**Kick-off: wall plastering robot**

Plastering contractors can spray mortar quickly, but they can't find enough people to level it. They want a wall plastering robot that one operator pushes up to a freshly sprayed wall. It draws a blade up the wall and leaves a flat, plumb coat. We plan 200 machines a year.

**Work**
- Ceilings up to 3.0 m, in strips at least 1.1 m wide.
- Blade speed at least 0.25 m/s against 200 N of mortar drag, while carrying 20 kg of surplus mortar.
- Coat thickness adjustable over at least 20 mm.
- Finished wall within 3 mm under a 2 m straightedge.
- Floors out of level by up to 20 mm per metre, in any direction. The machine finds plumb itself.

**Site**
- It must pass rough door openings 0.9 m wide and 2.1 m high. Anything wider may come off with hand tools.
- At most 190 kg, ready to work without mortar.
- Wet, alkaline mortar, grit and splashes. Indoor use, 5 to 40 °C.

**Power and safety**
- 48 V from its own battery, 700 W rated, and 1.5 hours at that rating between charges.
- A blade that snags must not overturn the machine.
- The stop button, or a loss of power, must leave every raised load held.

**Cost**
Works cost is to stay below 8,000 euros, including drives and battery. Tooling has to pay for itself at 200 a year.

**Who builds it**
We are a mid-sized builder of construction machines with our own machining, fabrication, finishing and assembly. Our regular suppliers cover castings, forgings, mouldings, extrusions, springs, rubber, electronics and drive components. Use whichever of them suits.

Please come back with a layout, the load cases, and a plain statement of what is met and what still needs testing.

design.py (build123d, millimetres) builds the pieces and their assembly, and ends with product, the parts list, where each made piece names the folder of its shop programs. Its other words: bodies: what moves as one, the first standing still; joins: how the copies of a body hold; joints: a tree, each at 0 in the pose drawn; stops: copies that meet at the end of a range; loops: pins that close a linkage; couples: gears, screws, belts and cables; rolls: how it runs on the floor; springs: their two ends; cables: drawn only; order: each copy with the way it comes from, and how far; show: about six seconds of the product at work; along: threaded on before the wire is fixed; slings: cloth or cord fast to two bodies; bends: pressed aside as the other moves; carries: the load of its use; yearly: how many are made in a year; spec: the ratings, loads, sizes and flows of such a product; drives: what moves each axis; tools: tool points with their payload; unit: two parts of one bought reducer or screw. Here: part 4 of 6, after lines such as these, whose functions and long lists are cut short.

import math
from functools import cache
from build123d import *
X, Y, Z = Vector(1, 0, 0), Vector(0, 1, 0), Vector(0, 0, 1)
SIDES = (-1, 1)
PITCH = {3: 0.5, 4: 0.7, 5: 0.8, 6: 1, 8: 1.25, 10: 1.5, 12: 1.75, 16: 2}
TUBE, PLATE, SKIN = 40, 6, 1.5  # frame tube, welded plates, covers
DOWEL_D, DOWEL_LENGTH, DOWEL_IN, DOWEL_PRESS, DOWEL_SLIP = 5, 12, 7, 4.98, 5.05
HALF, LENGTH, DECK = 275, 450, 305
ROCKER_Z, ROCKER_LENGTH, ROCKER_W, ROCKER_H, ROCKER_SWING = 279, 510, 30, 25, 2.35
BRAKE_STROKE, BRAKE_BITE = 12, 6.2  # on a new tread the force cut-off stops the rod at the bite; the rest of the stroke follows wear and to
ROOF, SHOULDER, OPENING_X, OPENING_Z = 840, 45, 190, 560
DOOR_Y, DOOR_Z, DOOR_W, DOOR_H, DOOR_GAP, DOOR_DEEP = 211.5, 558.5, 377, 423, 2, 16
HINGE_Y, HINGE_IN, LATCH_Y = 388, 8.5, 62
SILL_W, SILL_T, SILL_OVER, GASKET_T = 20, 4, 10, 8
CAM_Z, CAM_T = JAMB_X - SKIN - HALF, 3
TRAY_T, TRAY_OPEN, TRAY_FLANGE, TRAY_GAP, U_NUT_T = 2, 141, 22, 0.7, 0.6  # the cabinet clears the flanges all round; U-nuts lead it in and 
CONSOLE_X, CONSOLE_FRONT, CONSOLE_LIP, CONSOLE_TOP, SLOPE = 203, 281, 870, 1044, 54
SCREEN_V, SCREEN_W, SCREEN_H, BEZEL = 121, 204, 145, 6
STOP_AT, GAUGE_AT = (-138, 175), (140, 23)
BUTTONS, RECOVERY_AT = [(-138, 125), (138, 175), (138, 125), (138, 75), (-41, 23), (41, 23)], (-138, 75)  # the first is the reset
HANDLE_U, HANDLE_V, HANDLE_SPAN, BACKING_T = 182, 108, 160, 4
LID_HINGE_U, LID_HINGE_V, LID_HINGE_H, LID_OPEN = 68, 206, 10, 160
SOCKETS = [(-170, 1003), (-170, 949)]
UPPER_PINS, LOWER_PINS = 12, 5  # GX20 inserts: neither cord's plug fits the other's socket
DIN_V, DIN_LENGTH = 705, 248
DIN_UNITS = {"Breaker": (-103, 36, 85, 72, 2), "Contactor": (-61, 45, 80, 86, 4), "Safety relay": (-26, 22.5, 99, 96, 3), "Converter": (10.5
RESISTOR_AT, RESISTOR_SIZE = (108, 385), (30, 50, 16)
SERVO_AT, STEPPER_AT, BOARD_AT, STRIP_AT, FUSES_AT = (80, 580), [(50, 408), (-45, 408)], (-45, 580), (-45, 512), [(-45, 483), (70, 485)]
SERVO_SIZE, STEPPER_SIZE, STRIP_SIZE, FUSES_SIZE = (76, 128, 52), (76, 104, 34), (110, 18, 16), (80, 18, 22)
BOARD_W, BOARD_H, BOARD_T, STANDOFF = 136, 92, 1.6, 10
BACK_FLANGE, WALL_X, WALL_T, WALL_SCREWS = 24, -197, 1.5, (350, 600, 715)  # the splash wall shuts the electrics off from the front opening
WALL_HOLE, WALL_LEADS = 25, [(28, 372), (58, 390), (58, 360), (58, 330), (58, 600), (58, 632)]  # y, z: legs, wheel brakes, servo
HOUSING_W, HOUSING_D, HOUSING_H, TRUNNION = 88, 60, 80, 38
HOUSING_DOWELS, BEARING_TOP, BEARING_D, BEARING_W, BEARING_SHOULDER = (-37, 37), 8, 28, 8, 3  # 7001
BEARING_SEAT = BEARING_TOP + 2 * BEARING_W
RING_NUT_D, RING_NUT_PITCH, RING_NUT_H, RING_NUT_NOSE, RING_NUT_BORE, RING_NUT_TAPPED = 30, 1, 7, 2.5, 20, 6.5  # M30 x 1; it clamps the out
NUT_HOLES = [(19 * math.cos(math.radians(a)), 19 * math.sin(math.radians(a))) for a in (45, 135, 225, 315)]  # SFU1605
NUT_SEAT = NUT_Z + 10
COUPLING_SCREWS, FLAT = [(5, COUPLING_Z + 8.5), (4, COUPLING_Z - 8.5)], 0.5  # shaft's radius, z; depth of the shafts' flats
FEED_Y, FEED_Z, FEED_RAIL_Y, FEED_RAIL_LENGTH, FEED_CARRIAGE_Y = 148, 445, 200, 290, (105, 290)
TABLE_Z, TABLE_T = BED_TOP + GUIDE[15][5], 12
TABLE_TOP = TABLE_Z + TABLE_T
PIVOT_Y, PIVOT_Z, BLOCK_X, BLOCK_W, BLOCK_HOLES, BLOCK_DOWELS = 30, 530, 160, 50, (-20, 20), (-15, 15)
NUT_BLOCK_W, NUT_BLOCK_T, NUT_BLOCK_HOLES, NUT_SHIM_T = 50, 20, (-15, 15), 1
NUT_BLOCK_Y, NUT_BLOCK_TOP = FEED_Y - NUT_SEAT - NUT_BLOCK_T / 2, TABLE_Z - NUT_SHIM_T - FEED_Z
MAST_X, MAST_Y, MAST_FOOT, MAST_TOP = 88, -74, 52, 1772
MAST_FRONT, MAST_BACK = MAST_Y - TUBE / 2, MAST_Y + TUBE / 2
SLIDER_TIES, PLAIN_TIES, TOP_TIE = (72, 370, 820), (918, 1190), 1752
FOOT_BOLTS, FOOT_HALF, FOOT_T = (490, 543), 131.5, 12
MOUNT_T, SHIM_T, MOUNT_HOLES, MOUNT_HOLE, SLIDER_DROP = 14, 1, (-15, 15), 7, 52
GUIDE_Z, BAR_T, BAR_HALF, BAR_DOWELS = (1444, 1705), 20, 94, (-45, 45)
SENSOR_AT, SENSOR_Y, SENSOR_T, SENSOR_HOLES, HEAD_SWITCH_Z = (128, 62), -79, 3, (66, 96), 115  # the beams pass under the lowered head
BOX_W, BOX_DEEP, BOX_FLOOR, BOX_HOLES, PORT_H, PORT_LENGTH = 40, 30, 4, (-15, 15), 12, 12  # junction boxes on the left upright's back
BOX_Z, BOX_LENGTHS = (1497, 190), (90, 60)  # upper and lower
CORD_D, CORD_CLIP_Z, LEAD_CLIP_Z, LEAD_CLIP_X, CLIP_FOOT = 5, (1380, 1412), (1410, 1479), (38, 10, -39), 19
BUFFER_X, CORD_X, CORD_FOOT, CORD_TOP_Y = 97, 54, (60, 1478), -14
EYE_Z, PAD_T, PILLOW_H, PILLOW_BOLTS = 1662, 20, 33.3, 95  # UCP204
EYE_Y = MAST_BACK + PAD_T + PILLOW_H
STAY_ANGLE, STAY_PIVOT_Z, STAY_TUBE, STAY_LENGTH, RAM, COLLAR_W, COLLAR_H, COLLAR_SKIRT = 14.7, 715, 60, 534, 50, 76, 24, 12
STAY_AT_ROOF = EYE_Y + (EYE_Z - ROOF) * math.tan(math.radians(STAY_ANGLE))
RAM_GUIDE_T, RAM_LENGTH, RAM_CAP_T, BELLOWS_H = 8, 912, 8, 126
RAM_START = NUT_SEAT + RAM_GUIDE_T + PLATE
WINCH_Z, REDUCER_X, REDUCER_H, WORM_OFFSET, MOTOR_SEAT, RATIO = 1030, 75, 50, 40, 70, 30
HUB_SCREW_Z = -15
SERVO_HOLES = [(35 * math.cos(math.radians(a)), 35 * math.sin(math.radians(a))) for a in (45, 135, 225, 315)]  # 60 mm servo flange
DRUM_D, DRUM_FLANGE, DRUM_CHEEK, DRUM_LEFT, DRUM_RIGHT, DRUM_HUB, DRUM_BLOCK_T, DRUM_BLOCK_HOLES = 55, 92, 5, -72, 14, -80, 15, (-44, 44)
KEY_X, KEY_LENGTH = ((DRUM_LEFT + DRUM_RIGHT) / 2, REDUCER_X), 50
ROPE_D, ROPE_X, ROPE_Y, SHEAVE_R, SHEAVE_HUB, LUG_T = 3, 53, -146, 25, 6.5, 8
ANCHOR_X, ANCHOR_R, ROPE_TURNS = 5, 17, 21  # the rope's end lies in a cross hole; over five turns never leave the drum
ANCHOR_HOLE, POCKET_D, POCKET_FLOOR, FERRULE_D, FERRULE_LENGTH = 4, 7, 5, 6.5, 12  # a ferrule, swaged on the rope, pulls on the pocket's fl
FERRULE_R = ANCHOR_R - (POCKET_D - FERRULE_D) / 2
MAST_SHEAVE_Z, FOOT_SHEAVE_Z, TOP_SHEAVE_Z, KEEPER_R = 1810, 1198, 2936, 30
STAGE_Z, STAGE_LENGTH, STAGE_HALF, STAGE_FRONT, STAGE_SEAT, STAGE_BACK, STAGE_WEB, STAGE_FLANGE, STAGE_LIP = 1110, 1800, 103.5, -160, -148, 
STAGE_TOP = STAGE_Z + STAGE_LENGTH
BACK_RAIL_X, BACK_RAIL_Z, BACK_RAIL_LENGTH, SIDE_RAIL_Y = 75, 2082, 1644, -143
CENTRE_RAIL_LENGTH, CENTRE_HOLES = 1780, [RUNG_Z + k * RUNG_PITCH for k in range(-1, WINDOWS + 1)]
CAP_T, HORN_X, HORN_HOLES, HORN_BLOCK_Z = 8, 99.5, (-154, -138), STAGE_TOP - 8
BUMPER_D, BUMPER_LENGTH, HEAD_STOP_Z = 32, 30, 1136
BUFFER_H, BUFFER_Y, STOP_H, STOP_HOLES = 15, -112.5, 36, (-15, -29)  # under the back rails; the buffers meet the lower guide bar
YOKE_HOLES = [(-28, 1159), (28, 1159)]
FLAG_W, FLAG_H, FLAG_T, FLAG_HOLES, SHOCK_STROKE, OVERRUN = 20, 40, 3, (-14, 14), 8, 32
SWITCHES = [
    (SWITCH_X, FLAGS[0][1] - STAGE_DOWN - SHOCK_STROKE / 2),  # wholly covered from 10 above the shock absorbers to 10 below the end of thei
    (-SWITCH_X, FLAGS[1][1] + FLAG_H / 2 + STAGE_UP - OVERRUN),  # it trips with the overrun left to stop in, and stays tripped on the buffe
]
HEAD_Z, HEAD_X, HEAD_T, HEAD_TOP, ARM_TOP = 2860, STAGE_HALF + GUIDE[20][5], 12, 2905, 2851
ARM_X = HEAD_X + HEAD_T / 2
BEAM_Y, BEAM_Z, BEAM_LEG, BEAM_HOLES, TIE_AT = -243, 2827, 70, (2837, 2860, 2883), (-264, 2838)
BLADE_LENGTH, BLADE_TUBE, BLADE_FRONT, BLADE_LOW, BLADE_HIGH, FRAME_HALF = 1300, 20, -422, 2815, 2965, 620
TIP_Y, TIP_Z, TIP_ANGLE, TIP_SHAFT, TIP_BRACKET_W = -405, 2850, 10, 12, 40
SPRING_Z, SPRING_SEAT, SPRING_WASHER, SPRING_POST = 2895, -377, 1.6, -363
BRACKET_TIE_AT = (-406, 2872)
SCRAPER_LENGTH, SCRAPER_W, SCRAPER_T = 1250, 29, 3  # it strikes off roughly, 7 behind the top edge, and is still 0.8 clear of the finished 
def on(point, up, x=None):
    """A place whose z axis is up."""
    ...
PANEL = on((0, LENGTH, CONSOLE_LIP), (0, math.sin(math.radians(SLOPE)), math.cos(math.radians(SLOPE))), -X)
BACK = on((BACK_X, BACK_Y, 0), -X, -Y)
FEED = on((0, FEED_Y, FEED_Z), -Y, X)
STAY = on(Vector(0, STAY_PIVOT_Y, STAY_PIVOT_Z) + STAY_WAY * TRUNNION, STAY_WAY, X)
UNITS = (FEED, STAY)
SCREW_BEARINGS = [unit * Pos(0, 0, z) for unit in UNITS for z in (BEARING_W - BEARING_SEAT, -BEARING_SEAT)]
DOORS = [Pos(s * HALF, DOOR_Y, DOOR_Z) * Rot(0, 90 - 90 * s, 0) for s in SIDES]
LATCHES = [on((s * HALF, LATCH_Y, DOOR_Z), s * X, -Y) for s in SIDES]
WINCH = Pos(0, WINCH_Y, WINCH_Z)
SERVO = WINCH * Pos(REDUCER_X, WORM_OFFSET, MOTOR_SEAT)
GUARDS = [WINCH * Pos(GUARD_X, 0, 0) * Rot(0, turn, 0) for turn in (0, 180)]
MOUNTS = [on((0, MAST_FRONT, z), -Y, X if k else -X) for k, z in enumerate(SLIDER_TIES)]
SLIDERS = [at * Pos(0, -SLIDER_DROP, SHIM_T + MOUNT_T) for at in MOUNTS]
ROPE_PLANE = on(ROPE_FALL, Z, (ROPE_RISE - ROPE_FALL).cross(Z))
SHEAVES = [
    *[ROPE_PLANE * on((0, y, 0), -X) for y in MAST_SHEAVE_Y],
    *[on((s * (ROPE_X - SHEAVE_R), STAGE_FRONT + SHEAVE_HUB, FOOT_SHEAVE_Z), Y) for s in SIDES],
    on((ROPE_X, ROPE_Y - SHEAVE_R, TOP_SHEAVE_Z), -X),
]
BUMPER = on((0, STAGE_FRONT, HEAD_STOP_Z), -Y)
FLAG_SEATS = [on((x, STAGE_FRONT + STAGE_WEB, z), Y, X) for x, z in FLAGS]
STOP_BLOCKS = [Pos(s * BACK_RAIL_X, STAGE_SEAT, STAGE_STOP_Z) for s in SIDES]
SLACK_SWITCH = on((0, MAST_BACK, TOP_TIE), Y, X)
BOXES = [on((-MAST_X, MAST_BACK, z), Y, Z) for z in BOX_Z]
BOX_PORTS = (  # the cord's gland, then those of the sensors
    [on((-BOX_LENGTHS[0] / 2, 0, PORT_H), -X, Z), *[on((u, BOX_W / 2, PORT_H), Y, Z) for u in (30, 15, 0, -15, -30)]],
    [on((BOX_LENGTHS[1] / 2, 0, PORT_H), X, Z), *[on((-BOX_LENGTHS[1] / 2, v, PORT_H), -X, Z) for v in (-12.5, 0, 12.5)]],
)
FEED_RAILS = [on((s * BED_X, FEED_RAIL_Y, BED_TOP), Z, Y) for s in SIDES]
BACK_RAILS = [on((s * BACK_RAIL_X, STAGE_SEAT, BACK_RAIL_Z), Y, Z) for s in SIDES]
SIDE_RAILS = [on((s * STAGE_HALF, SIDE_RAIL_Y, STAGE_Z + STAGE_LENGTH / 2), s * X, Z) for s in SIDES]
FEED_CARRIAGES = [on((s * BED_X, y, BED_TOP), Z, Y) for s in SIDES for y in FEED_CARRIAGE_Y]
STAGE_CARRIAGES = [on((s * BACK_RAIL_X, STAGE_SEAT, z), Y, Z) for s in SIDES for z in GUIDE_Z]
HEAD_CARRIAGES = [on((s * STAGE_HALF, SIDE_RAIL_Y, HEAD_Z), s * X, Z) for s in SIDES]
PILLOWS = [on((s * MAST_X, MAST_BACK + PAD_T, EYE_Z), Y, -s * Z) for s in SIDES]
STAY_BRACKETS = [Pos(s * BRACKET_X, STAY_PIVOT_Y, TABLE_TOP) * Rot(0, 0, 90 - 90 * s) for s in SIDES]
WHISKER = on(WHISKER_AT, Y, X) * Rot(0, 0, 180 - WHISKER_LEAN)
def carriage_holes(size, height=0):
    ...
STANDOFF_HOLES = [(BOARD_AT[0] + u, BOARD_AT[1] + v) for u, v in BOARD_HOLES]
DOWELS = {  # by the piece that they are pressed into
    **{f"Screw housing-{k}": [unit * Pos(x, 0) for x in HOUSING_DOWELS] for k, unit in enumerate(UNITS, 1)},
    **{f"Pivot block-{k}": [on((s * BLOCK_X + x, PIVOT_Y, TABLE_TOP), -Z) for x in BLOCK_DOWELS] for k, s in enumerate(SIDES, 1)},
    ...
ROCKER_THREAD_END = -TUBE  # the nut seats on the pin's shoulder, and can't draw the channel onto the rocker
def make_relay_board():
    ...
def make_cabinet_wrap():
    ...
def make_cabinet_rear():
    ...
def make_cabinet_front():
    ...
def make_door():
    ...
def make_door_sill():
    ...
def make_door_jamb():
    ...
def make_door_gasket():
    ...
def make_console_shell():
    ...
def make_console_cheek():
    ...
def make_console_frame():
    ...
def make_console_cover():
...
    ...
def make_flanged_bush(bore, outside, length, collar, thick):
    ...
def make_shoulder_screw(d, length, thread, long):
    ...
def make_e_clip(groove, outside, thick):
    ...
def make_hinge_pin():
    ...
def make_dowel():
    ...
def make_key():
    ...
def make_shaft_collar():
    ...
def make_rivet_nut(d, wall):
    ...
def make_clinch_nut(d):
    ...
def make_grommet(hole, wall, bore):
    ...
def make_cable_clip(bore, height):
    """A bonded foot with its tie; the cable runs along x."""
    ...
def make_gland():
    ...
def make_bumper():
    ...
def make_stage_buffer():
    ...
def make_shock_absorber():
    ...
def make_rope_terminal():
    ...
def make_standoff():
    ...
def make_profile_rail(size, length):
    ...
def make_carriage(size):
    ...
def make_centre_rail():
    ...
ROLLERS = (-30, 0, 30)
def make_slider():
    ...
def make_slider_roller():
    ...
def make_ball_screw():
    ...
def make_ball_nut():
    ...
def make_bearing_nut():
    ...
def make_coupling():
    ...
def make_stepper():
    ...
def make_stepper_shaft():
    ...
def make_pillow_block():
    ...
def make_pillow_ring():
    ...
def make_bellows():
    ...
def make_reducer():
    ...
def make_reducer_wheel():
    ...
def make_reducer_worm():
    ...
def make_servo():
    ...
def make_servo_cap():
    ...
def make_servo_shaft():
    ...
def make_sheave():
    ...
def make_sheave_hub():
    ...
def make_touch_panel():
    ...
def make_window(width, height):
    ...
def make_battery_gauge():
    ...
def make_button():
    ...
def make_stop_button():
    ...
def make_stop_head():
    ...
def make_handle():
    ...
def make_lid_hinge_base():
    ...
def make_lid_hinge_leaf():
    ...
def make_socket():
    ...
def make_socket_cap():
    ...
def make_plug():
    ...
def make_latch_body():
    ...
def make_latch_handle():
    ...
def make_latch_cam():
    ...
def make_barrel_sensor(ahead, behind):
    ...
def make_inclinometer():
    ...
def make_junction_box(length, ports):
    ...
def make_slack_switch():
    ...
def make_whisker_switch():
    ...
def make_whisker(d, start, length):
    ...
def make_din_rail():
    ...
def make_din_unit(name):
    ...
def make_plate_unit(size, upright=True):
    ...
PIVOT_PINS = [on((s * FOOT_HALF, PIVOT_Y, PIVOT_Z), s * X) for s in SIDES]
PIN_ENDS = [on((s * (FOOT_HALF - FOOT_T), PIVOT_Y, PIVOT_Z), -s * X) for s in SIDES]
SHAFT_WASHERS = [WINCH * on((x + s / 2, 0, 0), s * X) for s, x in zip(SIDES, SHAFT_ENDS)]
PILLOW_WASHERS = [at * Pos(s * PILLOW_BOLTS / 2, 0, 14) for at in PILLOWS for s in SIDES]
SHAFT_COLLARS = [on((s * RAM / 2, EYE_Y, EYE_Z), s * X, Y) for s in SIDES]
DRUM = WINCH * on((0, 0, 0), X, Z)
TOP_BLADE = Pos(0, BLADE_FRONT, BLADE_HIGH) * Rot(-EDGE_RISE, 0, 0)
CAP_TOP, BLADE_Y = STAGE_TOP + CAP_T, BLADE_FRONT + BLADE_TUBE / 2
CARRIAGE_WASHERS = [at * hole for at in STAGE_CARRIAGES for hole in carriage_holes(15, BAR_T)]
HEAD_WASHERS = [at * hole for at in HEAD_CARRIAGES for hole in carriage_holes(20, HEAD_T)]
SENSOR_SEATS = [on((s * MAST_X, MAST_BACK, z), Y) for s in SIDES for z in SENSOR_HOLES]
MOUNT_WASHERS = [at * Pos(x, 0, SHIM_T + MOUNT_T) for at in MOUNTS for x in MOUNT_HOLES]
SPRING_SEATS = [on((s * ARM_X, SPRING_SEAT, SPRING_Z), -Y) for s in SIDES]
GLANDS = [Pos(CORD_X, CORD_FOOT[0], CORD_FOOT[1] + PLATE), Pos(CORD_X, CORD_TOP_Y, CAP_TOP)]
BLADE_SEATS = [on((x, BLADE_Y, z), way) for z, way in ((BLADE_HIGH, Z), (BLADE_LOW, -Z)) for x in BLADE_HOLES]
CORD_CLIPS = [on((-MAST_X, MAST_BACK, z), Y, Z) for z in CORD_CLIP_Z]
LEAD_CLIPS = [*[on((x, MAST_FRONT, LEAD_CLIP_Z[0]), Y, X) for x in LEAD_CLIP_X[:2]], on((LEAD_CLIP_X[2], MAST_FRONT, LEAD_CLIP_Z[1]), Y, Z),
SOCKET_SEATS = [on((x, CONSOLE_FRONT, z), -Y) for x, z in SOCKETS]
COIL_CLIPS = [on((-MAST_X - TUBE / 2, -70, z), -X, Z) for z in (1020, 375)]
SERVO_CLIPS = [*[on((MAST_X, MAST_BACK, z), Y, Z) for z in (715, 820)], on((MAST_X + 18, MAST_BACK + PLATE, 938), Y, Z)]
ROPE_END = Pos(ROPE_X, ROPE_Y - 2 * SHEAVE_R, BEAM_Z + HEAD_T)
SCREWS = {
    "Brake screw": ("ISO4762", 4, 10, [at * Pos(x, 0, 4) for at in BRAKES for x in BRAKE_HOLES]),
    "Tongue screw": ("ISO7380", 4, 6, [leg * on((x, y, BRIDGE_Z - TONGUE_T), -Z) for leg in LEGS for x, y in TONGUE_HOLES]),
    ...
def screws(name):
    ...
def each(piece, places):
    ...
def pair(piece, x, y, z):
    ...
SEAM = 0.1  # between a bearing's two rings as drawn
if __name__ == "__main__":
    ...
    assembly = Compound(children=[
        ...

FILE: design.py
        *each(make_grommet(WALL_HOLE, WALL_T, 8.2), [on((WALL_X, y, z), X) for y, z in WALL_LEADS]),  # Grommet
        *each(make_clinch_nut(3), [BACK * on((u, v, -2), -Z) for u, v in STANDOFF_HOLES]),  # Standoff nut
        BACK * Pos(0, DIN_V) * make_din_rail(),  # DIN rail-1
        *screws("DIN rail screw"),  # DIN rail screw
        BACK * Pos(DIN_UNITS["Breaker"][0], DIN_V) * make_din_unit("Breaker"),  # Breaker-1
        BACK * Pos(DIN_UNITS["Contactor"][0], DIN_V) * make_din_unit("Contactor"),  # Contactor-1
        BACK * Pos(DIN_UNITS["Safety relay"][0], DIN_V) * make_din_unit("Safety relay"),  # Safety relay-1
        BACK * Pos(DIN_UNITS["Converter"][0], DIN_V) * make_din_unit("Converter"),  # Converter-1
        BACK * Pos(DIN_UNITS["PLC"][0], DIN_V) * make_din_unit("PLC"),  # PLC-1
        BACK * Pos(*SERVO_AT) * make_plate_unit(SERVO_SIZE),  # Servo drive-1
        BACK * Pos(*RESISTOR_AT) * make_plate_unit(RESISTOR_SIZE),  # Brake resistor-1
        *each(make_plate_unit(STEPPER_SIZE), [BACK * Pos(*at) for at in STEPPER_AT]),  # Stepper drive
        BACK * Pos(*STRIP_AT) * make_plate_unit(STRIP_SIZE, False),  # Terminal strip-1
        BACK * Pos(*FUSES_AT[0]) * make_plate_unit(FUSES_SIZE, False),  # Fuse box-1
        BACK * Pos(*FUSES_AT[1]) * make_plate_unit(FUSES_SIZE, False),  # Control fuse box-1
        *screws("Drive screw"),  # Drive screw
        *each(make_standoff(), [BACK * Pos(u, v) for u, v in STANDOFF_HOLES]),  # Board standoff
        BACK * Pos(*BOARD_AT, STANDOFF) * make_relay_board(),  # Relay board-1
        *screws("Board screw"),  # Board screw
        Pos(0, 0, DECK) * make_cabinet_wrap(),  # Cabinet wrap-1
        Pos(0, LENGTH, DECK) * make_cabinet_rear(),  # Cabinet rear-1
        Pos(0, SKIN, DECK) * make_cabinet_front(),  # Cabinet front-1
        *screws("Cabinet screw"),  # Cabinet screw
        *each(make_door_sill(), [at * Pos(0, 0, s * (DOOR_H + SILL_T) / 2) for at in DOORS for s in SIDES]),  # Door sill
        *each(make_door_jamb(), DOORS),  # Door jamb
        *each(make_door_gasket(), DOORS),  # Door gasket
        *each(make_door(), DOORS),  # Door
        *each(make_hinge_pin(), [on((a * (HALF - HINGE_IN), HINGE_Y, DOOR_Z + b * (DOOR_H / 2 + SILL_T)), -b * Z) for a in SIDES for b in SIDES]),  # Hinge pin
        *pair(make_ring(5.3, 10, 1.8), HALF - HINGE_IN, HINGE_Y, DOOR_Z - DOOR_H / 2),  # Hinge washer
        *each(make_latch_body(), LATCHES),  # Latch body
        *each(make_nut(22, 27, 4), [at * Pos(0, 0, -SKIN - 4) for at in LATCHES]),  # Latch nut
        *each(make_latch_handle(), LATCHES),  # Latch handle
        *each(make_latch_cam(), LATCHES),  # Latch cam
        *screws("Latch screw"),  # Latch screw
        Pos(0, LENGTH, ROOF) * make_console_shell(),  # Console shell-1
        *pair(make_console_cheek(), CONSOLE_X - SKIN / 2, LENGTH, ROOF),  # Console cheek
        Pos(0, CONSOLE_FRONT + SKIN, ROOF) * make_console_frame(),  # Console frame-1
        Pos(0, CONSOLE_FRONT, ROOF) * make_console_cover(),  # Console cover-1
        *screws("Cover screw"),  # Cover screw
        PANEL * Pos(0, SCREEN_V) * make_touch_panel(),  # Touch panel-1
        PANEL * Pos(0, SCREEN_V + 2, BEZEL - 2) * make_window(156, 92),  # Touch panel glass-1
        PANEL * Pos(0, SCREEN_V) * make_screen_strap(),  # Screen strap-1
        *screws("Strap screw"),  # Strap screw
        PANEL * Pos(0, SCREEN_V, BEZEL) * make_screen_lid(),  # Screen lid-1
        *each(make_lid_hinge_base(), [PANEL * Pos(s * LID_HINGE_U, LID_HINGE_V) for s in SIDES]),  # Lid hinge base
        *each(make_lid_hinge_leaf(), [PANEL * Pos(s * LID_HINGE_U, LID_HINGE_V, LID_HINGE_H) for s in SIDES]),  # Lid hinge leaf
        *screws("Lid hinge screw"),  # Lid hinge screw
        *screws("Panel screw"),  # Panel screw
        PANEL * on((0, LID_HINGE_V, -SKIN), -Z) * make_nut(3, 5.5, 2.4, 1.6),  # Panel nut-1
        *each(make_button(), [PANEL * Pos(u, v) for u, v in BUTTONS]),  # Button
        PANEL * Pos(*RECOVERY_AT) * make_button(),  # Recovery button-1
        *each(make_nut(22, 25, 3), [PANEL * Pos(u, v, -SKIN - 3) for u, v in [*BUTTONS, RECOVERY_AT]]),  # Button nut
        PANEL * Pos(*STOP_AT) * make_stop_button(),  # Stop button-1
        PANEL * Pos(*STOP_AT) * make_stop_head(),  # Stop button head-1
        PANEL * Pos(*STOP_AT, -SKIN - 6) * make_ring(22, 29, 6),  # Stop button nut-1
        PANEL * Pos(*GAUGE_AT) * make_battery_gauge(),  # Battery gauge-1
        PANEL * Pos(*GAUGE_AT, 1.5) * make_window(36, 16),  # Battery gauge window-1
        *each(make_handle(), [PANEL * Pos(s * HANDLE_U, HANDLE_V) for s in SIDES]),  # Handle
        *each(make_handle_backing(), [PANEL * Pos(s * HANDLE_U, HANDLE_V, -SKIN - BACKING_T) for s in SIDES]),  # Handle backing
        *screws("Handle screw"),  # Handle screw
        SOCKET_SEATS[0] * make_socket(),  # Socket-1
        SOCKET_SEATS[1] * make_socket(),  # Lower cord socket-1
        *each(make_nut(20, 23, 3), [on((x, CONSOLE_FRONT + SKIN, z), Y) for x, z in SOCKETS]),  # Socket nut
        *each(make_socket_cap(), [on((x, CONSOLE_FRONT, z), -Y, X) * Rot(0, 0, -50) for x, z in SOCKETS]),  # Socket cap
        SOCKET_SEATS[0] * make_plug(),  # Plug-1
        SOCKET_SEATS[1] * make_plug(),  # Lower cord plug-1
        Pos(0, STAY_AT_ROOF, ROOF) * make_bellows(),  # Bellows-1
        *each(make_profile_rail(15, FEED_RAIL_LENGTH), FEED_RAILS),  # Feed rail
        *screws("Feed rail screw"),  # Feed rail screw
        *each(make_carriage(15), FEED_CARRIAGES),  # Feed carriage
        Pos(0, 0, TABLE_Z) * make_feed_table(),  # Feed table-1
        *screws("Table screw"),  # Table screw
        FEED * Pos(0, 0, NUT_SEAT) * make_nut_block(),  # Nut block-1
        Pos(0, NUT_BLOCK_Y, TABLE_Z - NUT_SHIM_T) * make_nut_shim(),  # Nut shim-1
        *screws("Nut block screw"),  # Nut block screw
        *each(make_pivot_block(), [Pos(s * BLOCK_X, PIVOT_Y, PIVOT_Z) * Rot(0, 0, 90 - 90 * s) for s in SIDES]),  # Pivot block
        *screws("Pivot block screw"),  # Pivot block screw
        *each(make_flanged_bush(20, 26, 25, 32, 3), [on((s * (BLOCK_X - BLOCK_W / 2), PIVOT_Y, PIVOT_Z), -s * X) for s in SIDES]),  # Pivot bush
        *each(make_stay_bracket(), STAY_BRACKETS),  # Stay bracket
        *screws("Bracket screw"),  # Bracket screw
        *each(make_flanged_bush(12.03, 14, 7, 20, 1), [at * on((0, 0, STAY_PIVOT_Z - TABLE_TOP), -X) for at in STAY_BRACKETS]),  # Trunnion bush
        *each(make_dowel(), [at * Pos(0, 0, -DOWEL_IN) for places in DOWELS.values() for at in places]),  # Dowel
        *each(make_screw_housing(), UNITS),  # Screw housing
        *screws("Housing screw"),  # Housing screw
        *each(make_ring(12, 17.1, BEARING_W), SCREW_BEARINGS),  # Screw bearing inner
        *each(make_ring(17.1 + SEAM, BEARING_D, BEARING_W), SCREW_BEARINGS),  # Screw bearing outer
        *each(make_ring_nut(), [unit * Pos(0, 0, -BEARING_TOP) for unit in UNITS]),  # Ring nut
        *each(make_ball_screw(), UNITS),  # Ball screw
        *each(make_ball_nut(), UNITS),  # Ball nut
        *screws("Ball nut screw"),  # Ball nut screw
        *each(make_bearing_nut(), UNITS),  # Bearing nut
        *each(make_coupling(), UNITS),  # Coupling
        *screws("Coupling screw"),  # Coupling screw
        *each(make_stepper(), [unit * Pos(0, 0, -HOUSING_H) for unit in UNITS]),  # Stepper
        *each(make_stepper_shaft(), [unit * Pos(0, 0, -HOUSING_H) for unit in UNITS]),  # Stepper shaft
        *screws("Stepper screw"),  # Stepper screw
        *each(make_shoulder_screw(12, 8, 10, 13), [STAY * on((s * HOUSING_W / 2, 0, -TRUNNION), s * X) for s in SIDES]),  # Trunnion screw
        STAY * make_stay_flange(),  # Stay flange-1
        STAY * Pos(0, 0, PLATE) * make_stay_tube(),  # Stay tube-1
        STAY * Pos(0, 0, PLATE + STAY_LENGTH - COLLAR_SKIRT) * make_stay_collar(),  # Stay collar-1
        *screws("Collar screw"),  # Collar screw
        STAY * Pos(0, 0, NUT_SEAT) * make_ram_guide(),  # Ram guide-1
        *each(make_ring(5.3, 8, RAM_GUIDE_T), [STAY * Pos(x, y, NUT_SEAT) for x, y in NUT_HOLES]),  # Guide sleeve
        STAY * Pos(0, 0, RAM_START - PLATE) * make_ram_foot(),  # Ram foot-1
        STAY * Pos(0, 0, RAM_START) * make_ram(),  # Ram-1
        STAY * Pos(0, 0, RAM_START + RAM_LENGTH) * make_ram_cap(),  # Ram cap-1
        on((0, EYE_Y, EYE_Z), X) * make_eye_shaft(),  # Eye shaft-1
        *screws("Eye clamp screw"),  # Eye clamp screw
        *each(make_shaft_collar(), SHAFT_COLLARS),  # Shaft collar
        *screws("Shaft collar screw"),  # Shaft collar screw
        *each(make_pillow_block(), PILLOWS),  # Pillow block
        *each(make_pillow_ring(), PILLOWS),  # Pillow block ring
        *screws("Pillow grub screw"),  # Pillow grub screw
        *each(make_ring(10.5, 20, 2), PILLOW_WASHERS),  # Pillow washer
        *screws("Pillow bolt"),  # Pillow bolt
        Pos(0, MAST_BACK, PIVOT_Z) * make_foot_plate(),  # Foot plate-1
        *pair(make_foot_arm(), FOOT_HALF - FOOT_T / 2, PIVOT_Y, PIVOT_Z),  # Foot arm
        *each(make_pivot_pin(), PIVOT_PINS),  # Pivot pin
        *each(make_ring(8.4, 24, 2), PIN_ENDS),  # Pin washer
        *screws("Pin screw"),  # Pin screw
        *screws("Foot bolt"),  # Foot bolt
        *pair(make_mast_upright(), MAST_X, MAST_Y, MAST_FOOT),  # Mast upright
        *each(make_slider_tie(), [*[Pos(0, MAST_Y, z) for z in SLIDER_TIES], Pos(0, MAST_Y, TOP_TIE) * Rot(0, 0, 180)]),  # Slider tie
        *each(make_mast_tie(), [Pos(0, MAST_Y, z) for z in PLAIN_TIES]),  # Mast tie
        Pos(0, MAST_BACK, WINCH_Z) * make_winch_plate(),  # Winch plate-1
        Pos(0, MAST_FRONT, GUIDE_Z[0]) * make_lower_guide_plate(),  # Lower guide plate-1
        Pos(0, MAST_FRONT, GUIDE_Z[1]) * make_upper_guide_plate(),  # Upper guide plate-1
        *each(make_switch_ear(), [Pos(x, MAST_FRONT, z) * Rot(0, 180 * (x < 0), 0) for x, z in SWITCHES[::-1]]),  # Switch ear
        *each(make_pillow_pad(), PILLOWS),  # Pillow pad
        Pos(0, MAST_Y, MAST_TOP) * make_mast_cap(),  # Mast cap-1
        ROPE_PLANE * Pos(SHEAVE_HUB, 0, 0) * make_mast_lug(),  # Mast lug-1
        Pos(MAST_X, MAST_BACK, CORD_FOOT[1]) * make_cord_arm(),  # Cord arm-1
        *each(make_gland(), GLANDS),  # Cord gland
        *each(make_cable_clip(CORD_D + 0.4, PORT_H), CORD_CLIPS),  # Cable clip
        *each(make_cable_clip(4.4, PORT_H), LEAD_CLIPS),  # Lead clip
        *each(make_cable_clip(4.4, 18), COIL_CLIPS),  # Coil clip
        *each(make_cable_clip(15, 10), SERVO_CLIPS),  # Servo cable clip
        *pair(make_shock_absorber(), BUFFER_X, MAST_Y, MAST_TOP + PLATE),  # Shock absorber
        *each(make_slider_shim(), MOUNTS),  # Slider shim
        *each(make_slider_mount(), [at * Pos(0, 0, SHIM_T) for at in MOUNTS]),  # Slider mount
        *each(make_ring(5.3, 15, 1), MOUNT_WASHERS),  # Mount washer
        *screws("Mount screw"),  # Mount screw
        *each(make_slider(), SLIDERS),  # Slider
        *each(make_slider_roller(), [at * Pos(0, y, 13) for at in SLIDERS for y in ROLLERS]),  # Slider roller
        *screws("Slider screw"),  # Slider screw
        Pos(MAST_X, MAST_BACK, 0) * make_sensor_bracket(),  # Sensor bracket-1
        Pos(-MAST_X, MAST_BACK, 0) * make_switch_bracket(),  # Switch bracket-1
        *each(make_rivet_nut(5, 3), SENSOR_SEATS),  # Sensor rivet nut
        *screws("Sensor bracket screw"),  # Sensor bracket screw
        *each(make_barrel_sensor(6, 42), [on((s * SENSOR_AT[0], SENSOR_Y, SENSOR_AT[1]), Y) for s in SIDES]),  # Wall sensor
        *each(make_barrel_sensor(56, 12), [on((x, MAST_FRONT, z), Y) for x, z in SWITCHES]),  # Limit switch
        on((-ARM_X, SENSOR_Y, HEAD_SWITCH_Z), Y) * make_barrel_sensor(37, 20),  # Head switch-1
        SLACK_SWITCH * make_slack_switch(),  # Slack switch-1
        *screws("Slack switch screw"),  # Slack switch screw
        on((0, MAST_FRONT, GUIDE_Z[0]), Y, X) * make_inclinometer(),  # Inclinometer-1
        *screws("Inclinometer screw"),  # Inclinometer screw
        BOXES[0] * make_junction_box(BOX_LENGTHS[0], BOX_PORTS[0]),  # Upper junction box-1
        BOXES[1] * make_junction_box(BOX_LENGTHS[1], BOX_PORTS[1]),  # Lower junction box-1
        *screws("Box screw"),  # Box screw
        WINCH * Pos(REDUCER_X, 0, 0) * make_reducer(),  # Reducer-1
        DRUM * Pos(0, 0, REDUCER_X) * make_reducer_wheel(),  # Reducer wheel-1

        SERVO * make_reducer_worm(),  # Reducer worm-1
        *screws("Reducer screw"),  # Reducer screw
        SERVO * make_servo(),  # Lift servo-1
        SERVO * make_servo_cap(),  # Lift servo cap-1
        SERVO * make_servo_shaft(),  # Lift servo shaft-1
        *screws("Servo screw"),  # Servo screw
        *screws("Worm hub screw"),  # Worm hub screw
        DRUM * make_drum_shaft(),  # Drum shaft-1
        *each(make_key(), [DRUM * Pos(floor, 0, x) for x, floor in zip(KEY_X, KEY_FLOORS)]),  # Drum key
        DRUM * make_drum(),  # Drum-1
        DRUM * on((-FERRULE_R, POCKET_FLOOR, ANCHOR_X), -Y) * make_ring(ROPE_D, FERRULE_D, FERRULE_LENGTH),  # Rope ferrule-1
        *screws("Rope clamp screw"),  # Rope clamp screw
        DRUM * Pos(0, 0, DRUM_HUB - 12) * make_ring(20, 27, 12),  # Drum bearing inner-1
        DRUM * Pos(0, 0, DRUM_HUB - 12) * make_ring(27 + SEAM, 42, 12),  # Drum bearing outer-1
        WINCH * on((DRUM_HUB, 0, 0), X, -Z) * make_drum_block(),  # Drum block-1
        *screws("Drum block screw"),  # Drum block screw
        *each(make_ring(8.4, 24, 2), SHAFT_WASHERS),  # Drum shaft washer
        *screws("Drum shaft screw"),  # Drum shaft screw
        *each(make_winch_guard(), GUARDS),  # Winch guard
        *screws("Guard screw"),  # Guard screw
        *each(make_sheave(), SHEAVES),  # Sheave
        *each(make_sheave_hub(), SHEAVES),  # Sheave hub
        *screws("Sheave screw"),  # Sheave screw
        *screws("Rope keeper"),  # Rope keeper
        *each(make_guide_bar(), [Pos(0, MAST_FRONT - PLATE, z) for z in GUIDE_Z]),  # Guide bar
        *screws("Guide bar screw"),  # Guide bar screw
        *each(make_carriage(15), STAGE_CARRIAGES),  # Guide carriage
        *each(make_ring(4.3, 9, 0.8), CARRIAGE_WASHERS),  # Guide carriage washer
        *screws("Guide carriage screw"),  # Guide carriage screw
        Pos(0, 0, STAGE_Z) * make_stage_channel(),  # Stage channel-1
        *each(make_profile_rail(15, BACK_RAIL_LENGTH), BACK_RAILS),  # Back rail
        *screws("Back rail screw"),  # Back rail screw
        *each(make_profile_rail(20, STAGE_LENGTH), SIDE_RAILS),  # Side guide rail
        *screws("Side rail screw"),  # Side rail screw
        Pos(0, STAGE_SEAT, STAGE_Z + (STAGE_LENGTH - CENTRE_RAIL_LENGTH) / 2) * make_centre_rail(),  # Centre rail-1
        *screws("Centre rail screw"),  # Centre rail screw
        BUMPER * make_bumper(),  # Bumper-1
        BUMPER * make_shoulder_screw(12, BUMPER_LENGTH, 10, 11),  # Bumper screw-1
        *each(make_stop_block(), STOP_BLOCKS),  # Stop block
        *screws("Stop block screw"),  # Stop block screw
        *each(make_stage_buffer(), [at * Pos(0, BUFFER_Y - STAGE_SEAT) for at in STOP_BLOCKS]),  # Stage buffer
        Pos(0, STAGE_FRONT, FOOT_SHEAVE_Z) * make_sheave_yoke(),  # Sheave yoke-1
        *screws("Yoke screw"),  # Yoke screw
        *each(make_nut(6, 10, 5.2, 1.8), [on((x, STAGE_FRONT + STAGE_WEB, z), Y, Z) for x, z in YOKE_HOLES]),  # Yoke nut
        *each(make_switch_flag(), FLAG_SEATS),  # Switch flag
        *screws("Flag screw"),  # Flag screw
        Pos(0, 0, STAGE_TOP) * make_stage_cap(),  # Stage cap-1
        Pos(ROPE_X + SHEAVE_HUB, ROPE_Y - SHEAVE_R, CAP_TOP) * make_stage_lug(),  # Stage lug-1
        *pair(make_stage_horn(), HORN_X, 0, CAP_TOP),  # Stage horn
        *screws("Horn screw"),  # Horn screw
        *each(make_horn_block(), HORN_BLOCKS),  # Horn block
        *screws("Horn block screw"),  # Horn block screw
        *pair(make_stop_pad(), ARM_X, -152, HEAD_TOP),  # Stop pad
        Pos(0, 0, CAP_TOP) * make_whisker_bracket(),  # Whisker bracket-1
        *screws("Whisker foot screw"),  # Whisker foot screw
        WHISKER * make_whisker_switch(),  # Whisker switch-1
        WHISKER * make_whisker(3, 36, 75),  # Whisker-1
        WHISKER * make_whisker(6, 111, 80),  # Whisker tip-1
        *screws("Whisker switch screw"),  # Whisker switch screw
        *each(make_carriage(20), HEAD_CARRIAGES),  # Head carriage
        *pair(make_head_cheek(), ARM_X, 0, HEAD_Z),  # Head cheek
        *each(make_ring(5.3, 10, 1), HEAD_WASHERS),  # Head carriage washer
        *screws("Head carriage screw"),  # Head carriage screw
        Pos(0, BEAM_Y, BEAM_Z) * make_head_beam(),  # Head beam-1
        Pos(0, *TIE_AT) * make_arm_tie(),  # Arm tie-1
        *screws("Beam screw"),  # Beam screw
        ROPE_END * make_rope_terminal(),  # Rope terminal-1
        ROPE_END * on((0, 0, -HEAD_T), -Z) * make_nut(8, 13, 6.8, 2.4),  # Rope terminal nut-1
        Pos(0, 0, ARM_TOP) * make_trough(),  # Trough-1
        *screws("Trough screw"),  # Trough screw
        *each(make_blade_bush(), [on((s * ARM_X, TIP_Y, TIP_Z), X) for s in SIDES]),  # Blade bush
        *each(make_ring(6.4, 18, SPRING_WASHER, -SPRING_WASHER), SPRING_SEATS),  # Spring washer
        *each(make_blade_spring(), SPRING_SEATS),  # Blade spring
        *each(make_shoulder_screw(8, SPRING_SEAT - BLADE_FRONT, 6, 11), SPRING_SEATS),  # Spring screw
        on((0, TIP_Y, TIP_Z), X) * make_blade_shaft(),  # Blade shaft-1
        *each(make_e_clip(9, 18.5, 1.1), [on((s * (TIP_CLIP_X + 0.025), TIP_Y, TIP_Z), s * X, Y) for s in SIDES]),  # Blade shaft clip
        *each(make_blade_rail(), [Pos(0, BLADE_Y, BLADE_HIGH - BLADE_TUBE / 2), Pos(0, BLADE_Y, BLADE_LOW + BLADE_TUBE / 2) * Rot(180, 0, 0)]),  # Blade rail
        *pair(make_blade_post(), FRAME_HALF - BLADE_TUBE / 2, BLADE_Y, BLADE_LOW),  # Blade post
        *pair(make_blade_bracket(), ARM_X, BLADE_FRONT, BLADE_LOW + BLADE_TUBE),  # Blade bracket
        Pos(0, *BRACKET_TIE_AT) * make_bracket_tie(),  # Bracket tie-1
        TOP_BLADE * make_top_blade(),  # Top blade-1
        Pos(0, BLADE_FRONT + BLADE_TUBE - SCRAPER_W, BLADE_LOW - SCRAPER_T) * make_scraper(),  # Scraper-1
        *each(make_rivet_nut(4, 2), BLADE_SEATS),  # Blade rivet nut
        *screws("Blade screw"),  # Blade screw
        Pos(0, BLADE_FRONT, BLADE_LOW) * make_red_strip(),  # Red strip-1
    ])


# The product

STEEL, SHEET, GALVANISED, C45, ALUMINIUM, STAINLESS = "mild steel S235", "steel DC01", "galvanised steel DX51D", "steel C45", "aluminium 6061-T6", "stainless steel 304"
BLACK, YELLOW, ZINC = "black paint", "#e8ad10 paint", "zinc steel"


def xyz(v):
    return [round(c, 4) for c in (v.position if isinstance(v, Location) else Vector(v))]


def up(place):
    return place.z_axis.direction


def c(name, *numbers):
    """Copies by their numbers; without any, all of a screw's."""
    return [f"{name}-{k}" for k in numbers or range(1, len(SCREWS[name][3]) + 1)]


def first(count, *names):
    return [f"{name}-{k + 1}" for name in names for k in range(count)]


def nth(k, *names):
    return [f"{name}-{k}" for name in names]


def share(k, count, *names):
    """The k-th lot of so many copies."""
    return [f"{name}-{(k - 1) * count + i + 1}" for name in names for i in range(count)]


def thread(d, depth, *places, male=False, pitch=None):
    return [{"male": male, "d": d, "pitch": pitch or PITCH[d], "from": xyz(at), "to": xyz(at * Pos(0, 0, -depth))} for at in places]


def made(material, finish, *names, **more):
    return {name: {"folder": name.lower().replace(" ", "_"), "material": material, "finish": finish, **more} for name in names}


def unit(name, material, finish, grams=None, threads=None, **more):
    return {"bought": name, "material": material, "finish": finish, **({"grams": grams} if grams else {}), **({"threads": threads} if threads else {}), **more}


WHEEL, CASTOR = "wheel 200 x 46, polyurethane, with ball bearings and sleeve, 250 kg", "swivel castor 200 x 46, polyurethane, stem M16, 250 kg"
LEG_ACTUATOR, STEPPER = "electric linear actuator 24 V 1.5 A, 1500 N, 6 mm/s, stroke 50, Hall sensor", "closed-loop stepper motor NEMA 23, 3 N m, 4.2 A, with 24 V brake 2.8 N m and multi-turn absolute encoder"
BRAKE_ACTUATOR = f"micro linear actuator 24 V 0.4 A, 300 N, 4 mm/s, stroke {BRAKE_STROKE}, self-locking, with spring-loaded force cut-off, its signal contact and hand knob"
SCREW_BEARING = "angular contact ball bearing 7001 AC, 12 x 28 x 8, matched back to back with preload"
BALL_SCREW, REDUCER, SERVO_MOTOR = "ball screw and preloaded nut 16 x 5, 13.5 kN", "worm reducer size 40, 30:1, servo flange 60", "servo motor 48 V 400 W, 1.27 N m, 3000 rpm, flange 60, with 24 V brake and multi-turn encoder"
PILLOW, ROPE_SHEAVE, SLIDER = "pillow block UCP204, shaft 20", "wire rope sheave 54 with ball bearing, rope 3", "roller slider for twin-shaft guide rail 40, three rollers"
HMI, STOP, GAUGE = "touch panel 7 inch, 24 V 7 W", "latching stop button 22 mm, metal, 24 V, 2 NC", "battery gauge 48 V, snap-in 45 x 22"
LATCH, LID_HINGE, WHISKER_SWITCH = "quarter-turn cabinet latch with wing handle", "small stop hinge 36, opens 160 degrees", "whisker limit switch 24 V, 1 NC"
LARGE_WASHER = unit("large washer ISO7093 M8, 24 x 2", "steel", ZINC)
RAIL_GRAMS = {15: 1.45, 20: 2.21}  # a millimetre


def rivet_nut(d, wall, material="steel", finish=ZINC):
    return unit(f"blind rivet nut M{d}, knurled, flush head, for a wall of {wall}", material, finish, threads=thread(d, 5.5, Pos(0, 0, -wall - 0.5)), set=True)


def panel_socket(pins):
    return unit(f"circular connector GX20, panel socket, {pins} pins, keyed", "zinc", "nickel", 22, [*thread(20, 16, Pos(), male=True, pitch=1), *thread(20, 7.5, Pos(0, 0, 10), male=True, pitch=1)])


def cable_plug(pins):
    return unit(f"circular connector GX20, cable plug with boot, {pins} pins, keyed", "zinc and PVC", "black plastic", 45, thread(20, 7.5, Pos(0, 0, 10), pitch=1))


def profile_rail(size, length):
    return unit(f"profile rail HGR{size}, {length} long", "bearing steel", "ground steel", round(RAIL_GRAMS[size] * length))


PIECES = {
    **made(STEEL, BLACK, "Side rail", "Cross rail", "Rear channel", "Channel cap", "Bed post", "Bed rail", "Bulkhead", "Leg cheek", "Leg top", "Leg front", "Jack housing", "Jack cap", "Jack lug", "Fork cheek", "Fork bridge", "Rocker"),
    **made(STEEL, BLACK, "Stay flange", "Stay tube", "Ram", "Ram foot", "Ram cap", "Foot plate", "Foot arm", "Mast upright", "Mast tie", "Slider tie", "Winch plate", "Upper guide plate", "Lower guide plate"),
    **made(STEEL, BLACK, "Pillow pad", "Mast cap", "Mast lug", "Cord arm", "Stage cap", "Stage lug", "Whisker bracket"),
    **made(STEEL, ZINC, "Stay bracket", "Sheave yoke", "Sensor bracket", "Switch bracket"),
    **made(C45, ZINC, "Wheel axle", "Pivot pin", "Eye shaft", "Drum shaft"),
    **made(C45, ZINC, "Rocker pin", threads=thread(12, 17, Pos(0, 0, ROCKER_THREAD_END - 3), male=True)),
    **made(GALVANISED, ZINC, "Floor tray", "Backplate", "Splash wall", "Battery cover", "Screen strap"),
    **made(SHEET, YELLOW, "Cabinet wrap", "Cabinet rear", "Cabinet front", "Door", "Door jamb", "Console shell", "Console cheek", "Console frame", "Console cover", "Winch guard"),
    **made(STEEL, YELLOW, "Door sill", "Handle backing"),
    **made(SHEET, "#d98f14 paint", "Trough"),
    **made(ALUMINIUM, "aluminium", "Screw housing", "Feed table", "Nut block", "Pivot block", "Slider mount", "Drum", "Stage horn", "Horn block", "Stop block", "Head cheek", "Arm tie"),
    **made(ALUMINIUM, "#1c1c1e anodised aluminium", "Guide bar", "Drum block", "Head beam"),
    **made("aluminium 6063-T6", "#6b6a55 anodised aluminium", "Stage channel"),
    **made("acetal (POM)", "black plastic", "Stay collar", "Ram guide"),
    **made(STAINLESS, "stainless steel", "Blade rail", "Blade post", "Blade bracket", "Bracket tie", "Blade shaft", "Scraper", "Slider shim"),
    **made(STAINLESS, BLACK, "Top blade"),
    **made("phosphor bronze", "bronze", "Blade bush"),
    **made("spring steel", ZINC, "Blade spring"),
    **made("spring steel", "blackened steel", "Brake tongue", flexible=True),
    **made("rubber NR", "#8e2418 rubber", "Red strip"),
    **made("rubber NR", "black rubber", "Stop pad"),
    **made("foam", "black foam", "Door gasket"),
    **made("acrylic", "clear", "Screen lid"),
    **made("FR4", "green plastic", "Relay board"),
    **made(STEEL, BLACK, "Rear tie", "Boxing plate", "Switch ear"),
    **made(STEEL, ZINC, "Switch flag"),
    **made(STAINLESS, "stainless steel", "Nut shim"),
    **made(C45, ZINC, "Ring nut", threads=thread(RING_NUT_D, RING_NUT_H - RING_NUT_NOSE, Pos(0, 0, RING_NUT_H), male=True, pitch=RING_NUT_PITCH)),
    **{name: {"bought": f"{standard} M{d}x{length}", **({"finish": ZINC} if standard in ("ISO7380", "ISO4017") else {})} for name, (standard, d, length, _) in SCREWS.items()},
    "Axle screw": {"bought": "ISO4017 M8x16", "finish": "blackened steel"}, "Axle washer": {**LARGE_WASHER, "finish": "blackened steel"}, "Pin washer": LARGE_WASHER, "Drum shaft washer": LARGE_WASHER,
    "Spring washer": unit("large washer ISO7093 M6, 18 x 1.6", "stainless steel", "stainless steel"), "Mount washer": unit("large washer ISO7093 M5, 15 x 1", "steel", ZINC),
    "Guide sleeve": unit("spacer sleeve 5.3 x 8 x 8", "steel", ZINC),
    "Rocker washer": {"bought": "ISO7089 M12"}, "Pillow washer": {"bought": "ISO7089 M10"}, "Guide carriage washer": {"bought": "ISO7089 M4"}, "Head carriage washer": {"bought": "ISO7089 M5"},
    "Rocker nut": {"bought": "ISO7040 M12"}, "Rope terminal nut": {"bought": "ISO7040 M8"}, "Yoke nut": {"bought": "ISO7040 M6"}, "Panel nut": {"bought": "ISO10511 M3"},
    "Clinch nut": {"bought": "CLINCH M4"}, "Standoff nut": {"bought": "CLINCH M3"},
    "Clevis clip": {"bought": "DIN6799 5"}, "Blade shaft clip": {"bought": "DIN6799 9"}, "Dowel": {"bought": f"ISO2338 {DOWEL_D}x{DOWEL_LENGTH}"},
    "Hinge pin": unit("grooved pin 5 x 12, round head, ISO 8746", "steel", ZINC),
    "Screw bearing inner": unit(SCREW_BEARING, "bearing steel", "bright steel", 7), "Screw bearing outer": unit(SCREW_BEARING, "bearing steel", "bright steel", 14),
    "Drum bearing inner": {"bought": "BEARING 6004"}, "Drum bearing outer": {"bought": "BEARING 6004"},
    "Fork guide screw": unit("shoulder screw 8 x 5, M6", "alloy steel 12.9", "blackened steel", 9, thread(6, 7, Pos(), male=True)),
    "Trunnion screw": unit("shoulder screw 12 x 8, M10", "alloy steel 12.9", "blackened steel", 32, thread(10, 13, Pos(), male=True)),
    "Spring screw": unit("shoulder screw 8 x 45, M6, ISO 7379", "alloy steel 12.9", "bright steel", 25, thread(6, 11, Pos(), male=True)),
    "Bumper screw": unit("shoulder screw 12 x 30, M10 x 11", "alloy steel 12.9", "blackened steel", 50, thread(10, 11, Pos(), male=True)),
    "Rivet nut": rivet_nut(5, 2), "Sensor rivet nut": rivet_nut(5, 3), "Blade rivet nut": rivet_nut(4, 2, "stainless steel", "stainless steel"),
    "Rocker shim": unit("shim ring DIN988 16 x 22 x 0.5", "steel", "bright steel"),
    "Skirt nut": unit("spring U-nut M4 with threaded barrel, for a panel of 2", "spring steel", ZINC, threads=thread(4, 4 + U_NUT_T, Pos(0, 0, -TRAY_T))),
    "Cable clip": unit("adhesive cable tie mount, 12 high, for a cable of 5", "PA6", "white plastic"),
    "Lead clip": unit("adhesive cable tie mount, 12 high, for a cable of 4", "PA6", "white plastic"),
    "Coil clip": unit("adhesive cable tie mount, 18 high", "PA6", "black plastic"),
    "Servo cable clip": unit("adhesive cable tie mount for a bundle of 15", "PA6", "white plastic"),
    "Upper junction box": unit("junction box IP66, 90 x 40 x 30, with 12 terminals and 6 cable glands", "ABS", "black plastic", 95),
    "Lower junction box": unit("junction box IP66, 60 x 40 x 30, with 6 terminals and 4 cable glands", "ABS", "black plastic", 60),
    "Cord gland": unit("cable gland M12 x 1.5, cable 3.5 to 7", "PA6", "black plastic", 4, thread(12, 6, Pos(), male=True, pitch=1.5)),
    "Grommet": unit("split snap-in membrane grommet, cable 4 to 8, for a hole of 25", "rubber CR", "black rubber"),
    "Clevis pin": unit("clevis pin 6 x 33 with groove", "steel", ZINC),
    "Hinge washer": unit("nylon washer 5.3 x 10 x 1.8", "nylon", "white plastic"),
    "Drum key": unit("parallel key DIN6885 A 6 x 6 x 50", C45, "bright steel"),
    "Rocker bush": unit("flanged plain bush 16 x 18 x 12, flange 24", "bronze, PTFE lined", "bronze"),
    "Trunnion bush": unit("flanged plain bush 12 x 14 x 7, flange 20", "bronze, PTFE lined", "bronze"),
    "Pivot bush": unit("flanged plain bush 20 x 26 x 25", "sintered bronze", "bronze"),
    "Shaft collar": unit("shaft collar DIN705 A 20", "steel", ZINC, 52, thread(6, 6, on((16, 0, 7), X))),
    "Brake actuator": unit(BRAKE_ACTUATOR, "aluminium and zinc", BLACK, 120),
    "Brake rod": unit(BRAKE_ACTUATOR, "stainless steel", "stainless steel", 25),
    "Wheel sleeve": unit(WHEEL, "steel", "blackened steel", 190),
    "Wheel core": unit(WHEEL, "PA6-GF30", "#2a2a2c plastic", 620),
    "Wheel tyre": unit(WHEEL, "polyurethane", "#f07f24 plastic", 450),
    "Castor stem": unit(CASTOR, "steel", BLACK, 250, thread(16, 22, Pos(0, 0, ROCKER_Z - ROCKER_H / 2 + 22), male=True)),
    "Castor fork": unit(CASTOR, "steel", BLACK, 1150),
    "Castor core": unit(CASTOR, "PA6-GF30", "#2a2a2c plastic", 620),
    "Castor tyre": unit(CASTOR, "polyurethane", "#f07f24 plastic", 450),
    "Leg actuator": unit(LEG_ACTUATOR, "aluminium and zinc", "aluminium", 620),
    "Leg actuator rod": unit(LEG_ACTUATOR, "stainless steel", "chrome", 190),
    "Battery": unit("lithium battery 48 V 32 Ah with protection, thermistor and charging socket", "steel case", "#23262b paint", 11500),
    "DIN rail": unit("DIN rail EN 60715, 35 x 7.5", "steel", ZINC),
    "Breaker": unit("dc circuit breaker and isolator 25 A, 2 poles", "PA6", "light grey plastic", 240),
    "Contactor": unit("dc contactor 48 V 50 A, 2 poles and mirror contact, coil 24 V", "PA6", "dark grey plastic", 380),
    "Safety relay": unit("safety relay 24 V, 2 channels, 3 NO safety contacts 6 A and a signal contact, with monitored reset", "PA6", "yellow plastic", 190),
    "Converter": unit("dc converter 48 V to 24 V 10 A, DIN rail, current limited", "aluminium", "aluminium", 620),
    "PLC": unit("PLC 24 V, 16 inputs, 14 transistor outputs, 4 analogue inputs, CANopen and RS-485", "ABS", "dark grey plastic", 360),
    "Servo drive": unit("servo drive 48 V 15 A, 35 A peak, with STO, torque limit, brake chopper and 24 V brake output, CANopen", "aluminium", BLACK, 640),
    "Brake resistor": unit("brake resistor 22 ohm 50 W, aluminium housed", "aluminium", "aluminium", 50),
    "Stepper drive": unit("closed-loop stepper drive 48 V 6 A with enable input and 24 V brake output, CANopen", "aluminium", BLACK, 270),
    "Terminal strip": unit("covered terminal strip 10 poles, 50 A", "PA6", "black plastic", 70),
    "Fuse box": unit("covered blade fuse box 58 V, 4 ways and minus bar, with fuses 10 A, 1 A and two of 7.5 A", "PA6", "black plastic", 50),
    "Control fuse box": unit("covered blade fuse box 32 V, 4 ways and minus bar, with fuses 5 A, 1 A and two of 2 A", "PA6", "black plastic", 50),
    "Board standoff": unit("hexagon standoff M3 x 10, male and female", "brass", "brass", 2, [*thread(3, 7, Pos(0, 0, STANDOFF)), *thread(3, 6, Pos(), male=True)]),
    "Latch body": unit(LATCH, "zinc", "chrome", 70, thread(22, 18, Pos(), male=True, pitch=1.5)),
    "Latch handle": unit(LATCH, "zinc", "chrome", 40, thread(5, 9, on((0, 0, CAM_Z - CAM_T), -Z))),
    "Latch nut": unit("panel nut M22 x 1.5", "steel", ZINC, 8, thread(22, 4, Pos(0, 0, 4), pitch=1.5)),
    "Latch cam": unit("latch cam 40, square 8", "steel", ZINC),
    "Touch panel": unit(HMI, "ABS", "#1d1e20 plastic", 580, thread(4, 8, *[on((s * 50, 0, -28), -Z) for s in SIDES])),
    "Touch panel glass": unit(HMI, "glass", "#8c9694 plastic", 30),
    "Lid hinge base": unit(LID_HINGE, "zinc", "chrome", 16, thread(3, 6, *[on((s * 13.5, 0, 0), -Z) for s in SIDES])),
    "Lid hinge leaf": unit(LID_HINGE, "zinc", "chrome", 11),
    "Button": unit("metal push button 22 mm, 24 V, 1 NO", "stainless steel", "stainless steel", 32, thread(22, 16, Pos(), male=True, pitch=1)),
    "Recovery button": unit("metal push button 22 mm, 24 V, 2 NO, hold to run", "stainless steel", "stainless steel", 34, thread(22, 16, Pos(), male=True, pitch=1)),
    "Button nut": unit("panel nut M22 x 1", "brass", "nickel", 4, thread(22, 3, Pos(0, 0, 3), pitch=1)),
    "Stop button": unit(STOP, "PA6", "chrome", 40, thread(22, 13, Pos(), male=True, pitch=1)),
    "Stop button head": unit(STOP, "PA6", "red plastic", 8),
    "Stop button nut": unit("ring nut M22 x 1", "PA6", "black plastic", 2, thread(22, 6, Pos(0, 0, 6), pitch=1)),
    "Battery gauge": unit(GAUGE, "ABS", "black plastic", 20),
    "Battery gauge window": unit(GAUGE, "acrylic", "#19c8a0 plastic", 1),
    "Handle": unit("bow handle 160, oval, M6", "aluminium", "aluminium", 150, thread(6, 13, *[on((0, s * HANDLE_SPAN / 2, 0), -Z) for s in SIDES])),
    "Socket": panel_socket(UPPER_PINS), "Lower cord socket": panel_socket(LOWER_PINS),
    "Socket nut": unit("panel nut M20 x 1", "brass", "nickel", 3, thread(20, 3, Pos(0, 0, 3), pitch=1)),
    "Socket cap": unit("dust cap with tether for a GX20 socket", "rubber CR", "black rubber", 4),
    "Plug": cable_plug(UPPER_PINS), "Lower cord plug": cable_plug(LOWER_PINS),
    "Bellows": unit("tapered bellows for a 60 square tube", "rubber CR", "black rubber", 120),
    "Feed rail": profile_rail(15, FEED_RAIL_LENGTH), "Back rail": profile_rail(15, BACK_RAIL_LENGTH), "Side guide rail": profile_rail(20, STAGE_LENGTH),
    **{name: unit("ball carriage HGH15CA, sealed, 11.4 kN", "bearing steel", "ground steel", 180, thread(4, 5, *carriage_holes(15))) for name in ("Feed carriage", "Guide carriage")},
    "Head carriage": unit("ball carriage HGH20HA, sealed, 21.2 kN", "bearing steel", "ground steel", 390, thread(5, 6, *carriage_holes(20))),
    "Centre rail": unit(f"twin-shaft guide rail 40, {CENTRE_RAIL_LENGTH} long, with lead-in ends", "aluminium with steel shafts", "aluminium", 2400),
    "Slider": unit(SLIDER, "aluminium", "aluminium", 105),
    "Slider roller": unit(SLIDER, "bearing steel", "bright steel", 24),
    "Ball screw": unit(BALL_SCREW, "bearing steel", "bright steel", 190, thread(12, 12, Pos(0, 0, -BEARING_SEAT), male=True, pitch=1)),
    "Ball nut": unit(BALL_SCREW, "bearing steel", "grey steel", 220),
    "Bearing nut": unit("self-locking hexagon bearing nut M12 x 1, 19 across", "steel", "blackened steel", 15, thread(12, 11.5, Pos(0, 0, -BEARING_SEAT), pitch=1)),
    "Coupling": unit("jaw coupling 25 x 34, bores 8 and 10, set screws", "aluminium", "aluminium", 35, [t for r, z in COUPLING_SCREWS for t in thread(4, 12.5 - r, on((0, 12.5, z), Y))]),
    "Stepper": unit(STEPPER, "laminated steel", BLACK, 1980),
    "Stepper shaft": unit(STEPPER, "steel", "ground steel", 16),
    "Pillow block": unit(PILLOW, "cast iron", "#23301f paint", 590),
    "Pillow block ring": unit(PILLOW, "bearing steel", "bright steel", 72, thread(6, 5, Pos(0, -14, PILLOW_H + 15))),
    "Shock absorber": unit(f"shock absorber M10 x 1, stroke {SHOCK_STROKE}", "steel", "blackened steel", 45, thread(10, 20, Pos(), male=True, pitch=1)),
    "Wall sensor": unit("laser distance sensor M12, 24 V, 4 to 20 mA", "brass", BLACK, 25, thread(12, 6, Pos(), male=True, pitch=1)),
    "Limit switch": unit("inductive limit switch M12, flush, range 4, 24 V, 1 NO and 1 NC", "brass", "nickel", 35, thread(12, 56, Pos(), male=True, pitch=1)),
    "Head switch": unit("inductive limit switch M12, all metals, 24 V, 1 NC", "brass", "nickel", 35, thread(12, 37, Pos(), male=True, pitch=1)),
    "Slack switch": unit("slack rope switch with sprung roller lever, 24 V, 2 NC", "zinc", "grey paint", 95),
    "Inclinometer": unit("inclinometer, 2 axes, 0.01 degrees, 24 V, RS-485, with tilt contact", "aluminium", BLACK, 120),
    "Reducer": unit(REDUCER, "die-cast aluminium", "aluminium", 1450, thread(5, 10, *[Pos(x, WORM_OFFSET + y, MOTOR_SEAT) for x, y in SERVO_HOLES])),
    "Reducer wheel": unit(REDUCER, "bronze on steel", "bright steel", 600),
    "Reducer worm": unit(REDUCER, "steel", "bright steel", 250, thread(4, 7, on((0, 14, HUB_SCREW_Z), Y))),
    "Lift servo": unit(SERVO_MOTOR, "aluminium and laminated steel", "aluminium", 950),
    "Lift servo cap": unit(SERVO_MOTOR, "aluminium", BLACK, 450),
    "Lift servo shaft": unit(SERVO_MOTOR, "steel", "ground steel", 60),
    "Sheave": unit(ROPE_SHEAVE, "stainless steel", "stainless steel", 95),
    "Sheave hub": unit(ROPE_SHEAVE, "bearing steel", "bright steel", 10),
    "Bumper": unit("rubber spring sleeve 32 x 12 x 30", "rubber NR", "black rubber", 24),
    "Stage buffer": unit("rubber buffer 15 x 15, stud M4 x 6", "rubber NR", "black rubber", 5, thread(4, 6, Pos(), male=True)),
    "Whisker switch": unit(WHISKER_SWITCH, "zinc", BLACK, 70),
    "Whisker": unit(WHISKER_SWITCH, "spring steel", "stainless steel", 4),
    "Whisker tip": unit(WHISKER_SWITCH, "PA6", "#f0561e plastic", 3),
    "Rope ferrule": unit(f"swaged stop ferrule {FERRULE_D} x {FERRULE_LENGTH} for rope 3", "stainless steel", "stainless steel"),
    "Rope terminal": unit("swaged stud terminal M8 for rope 3", "stainless steel", "stainless steel", 30, thread(8, HEAD_T + 14, Pos(), male=True)),
}
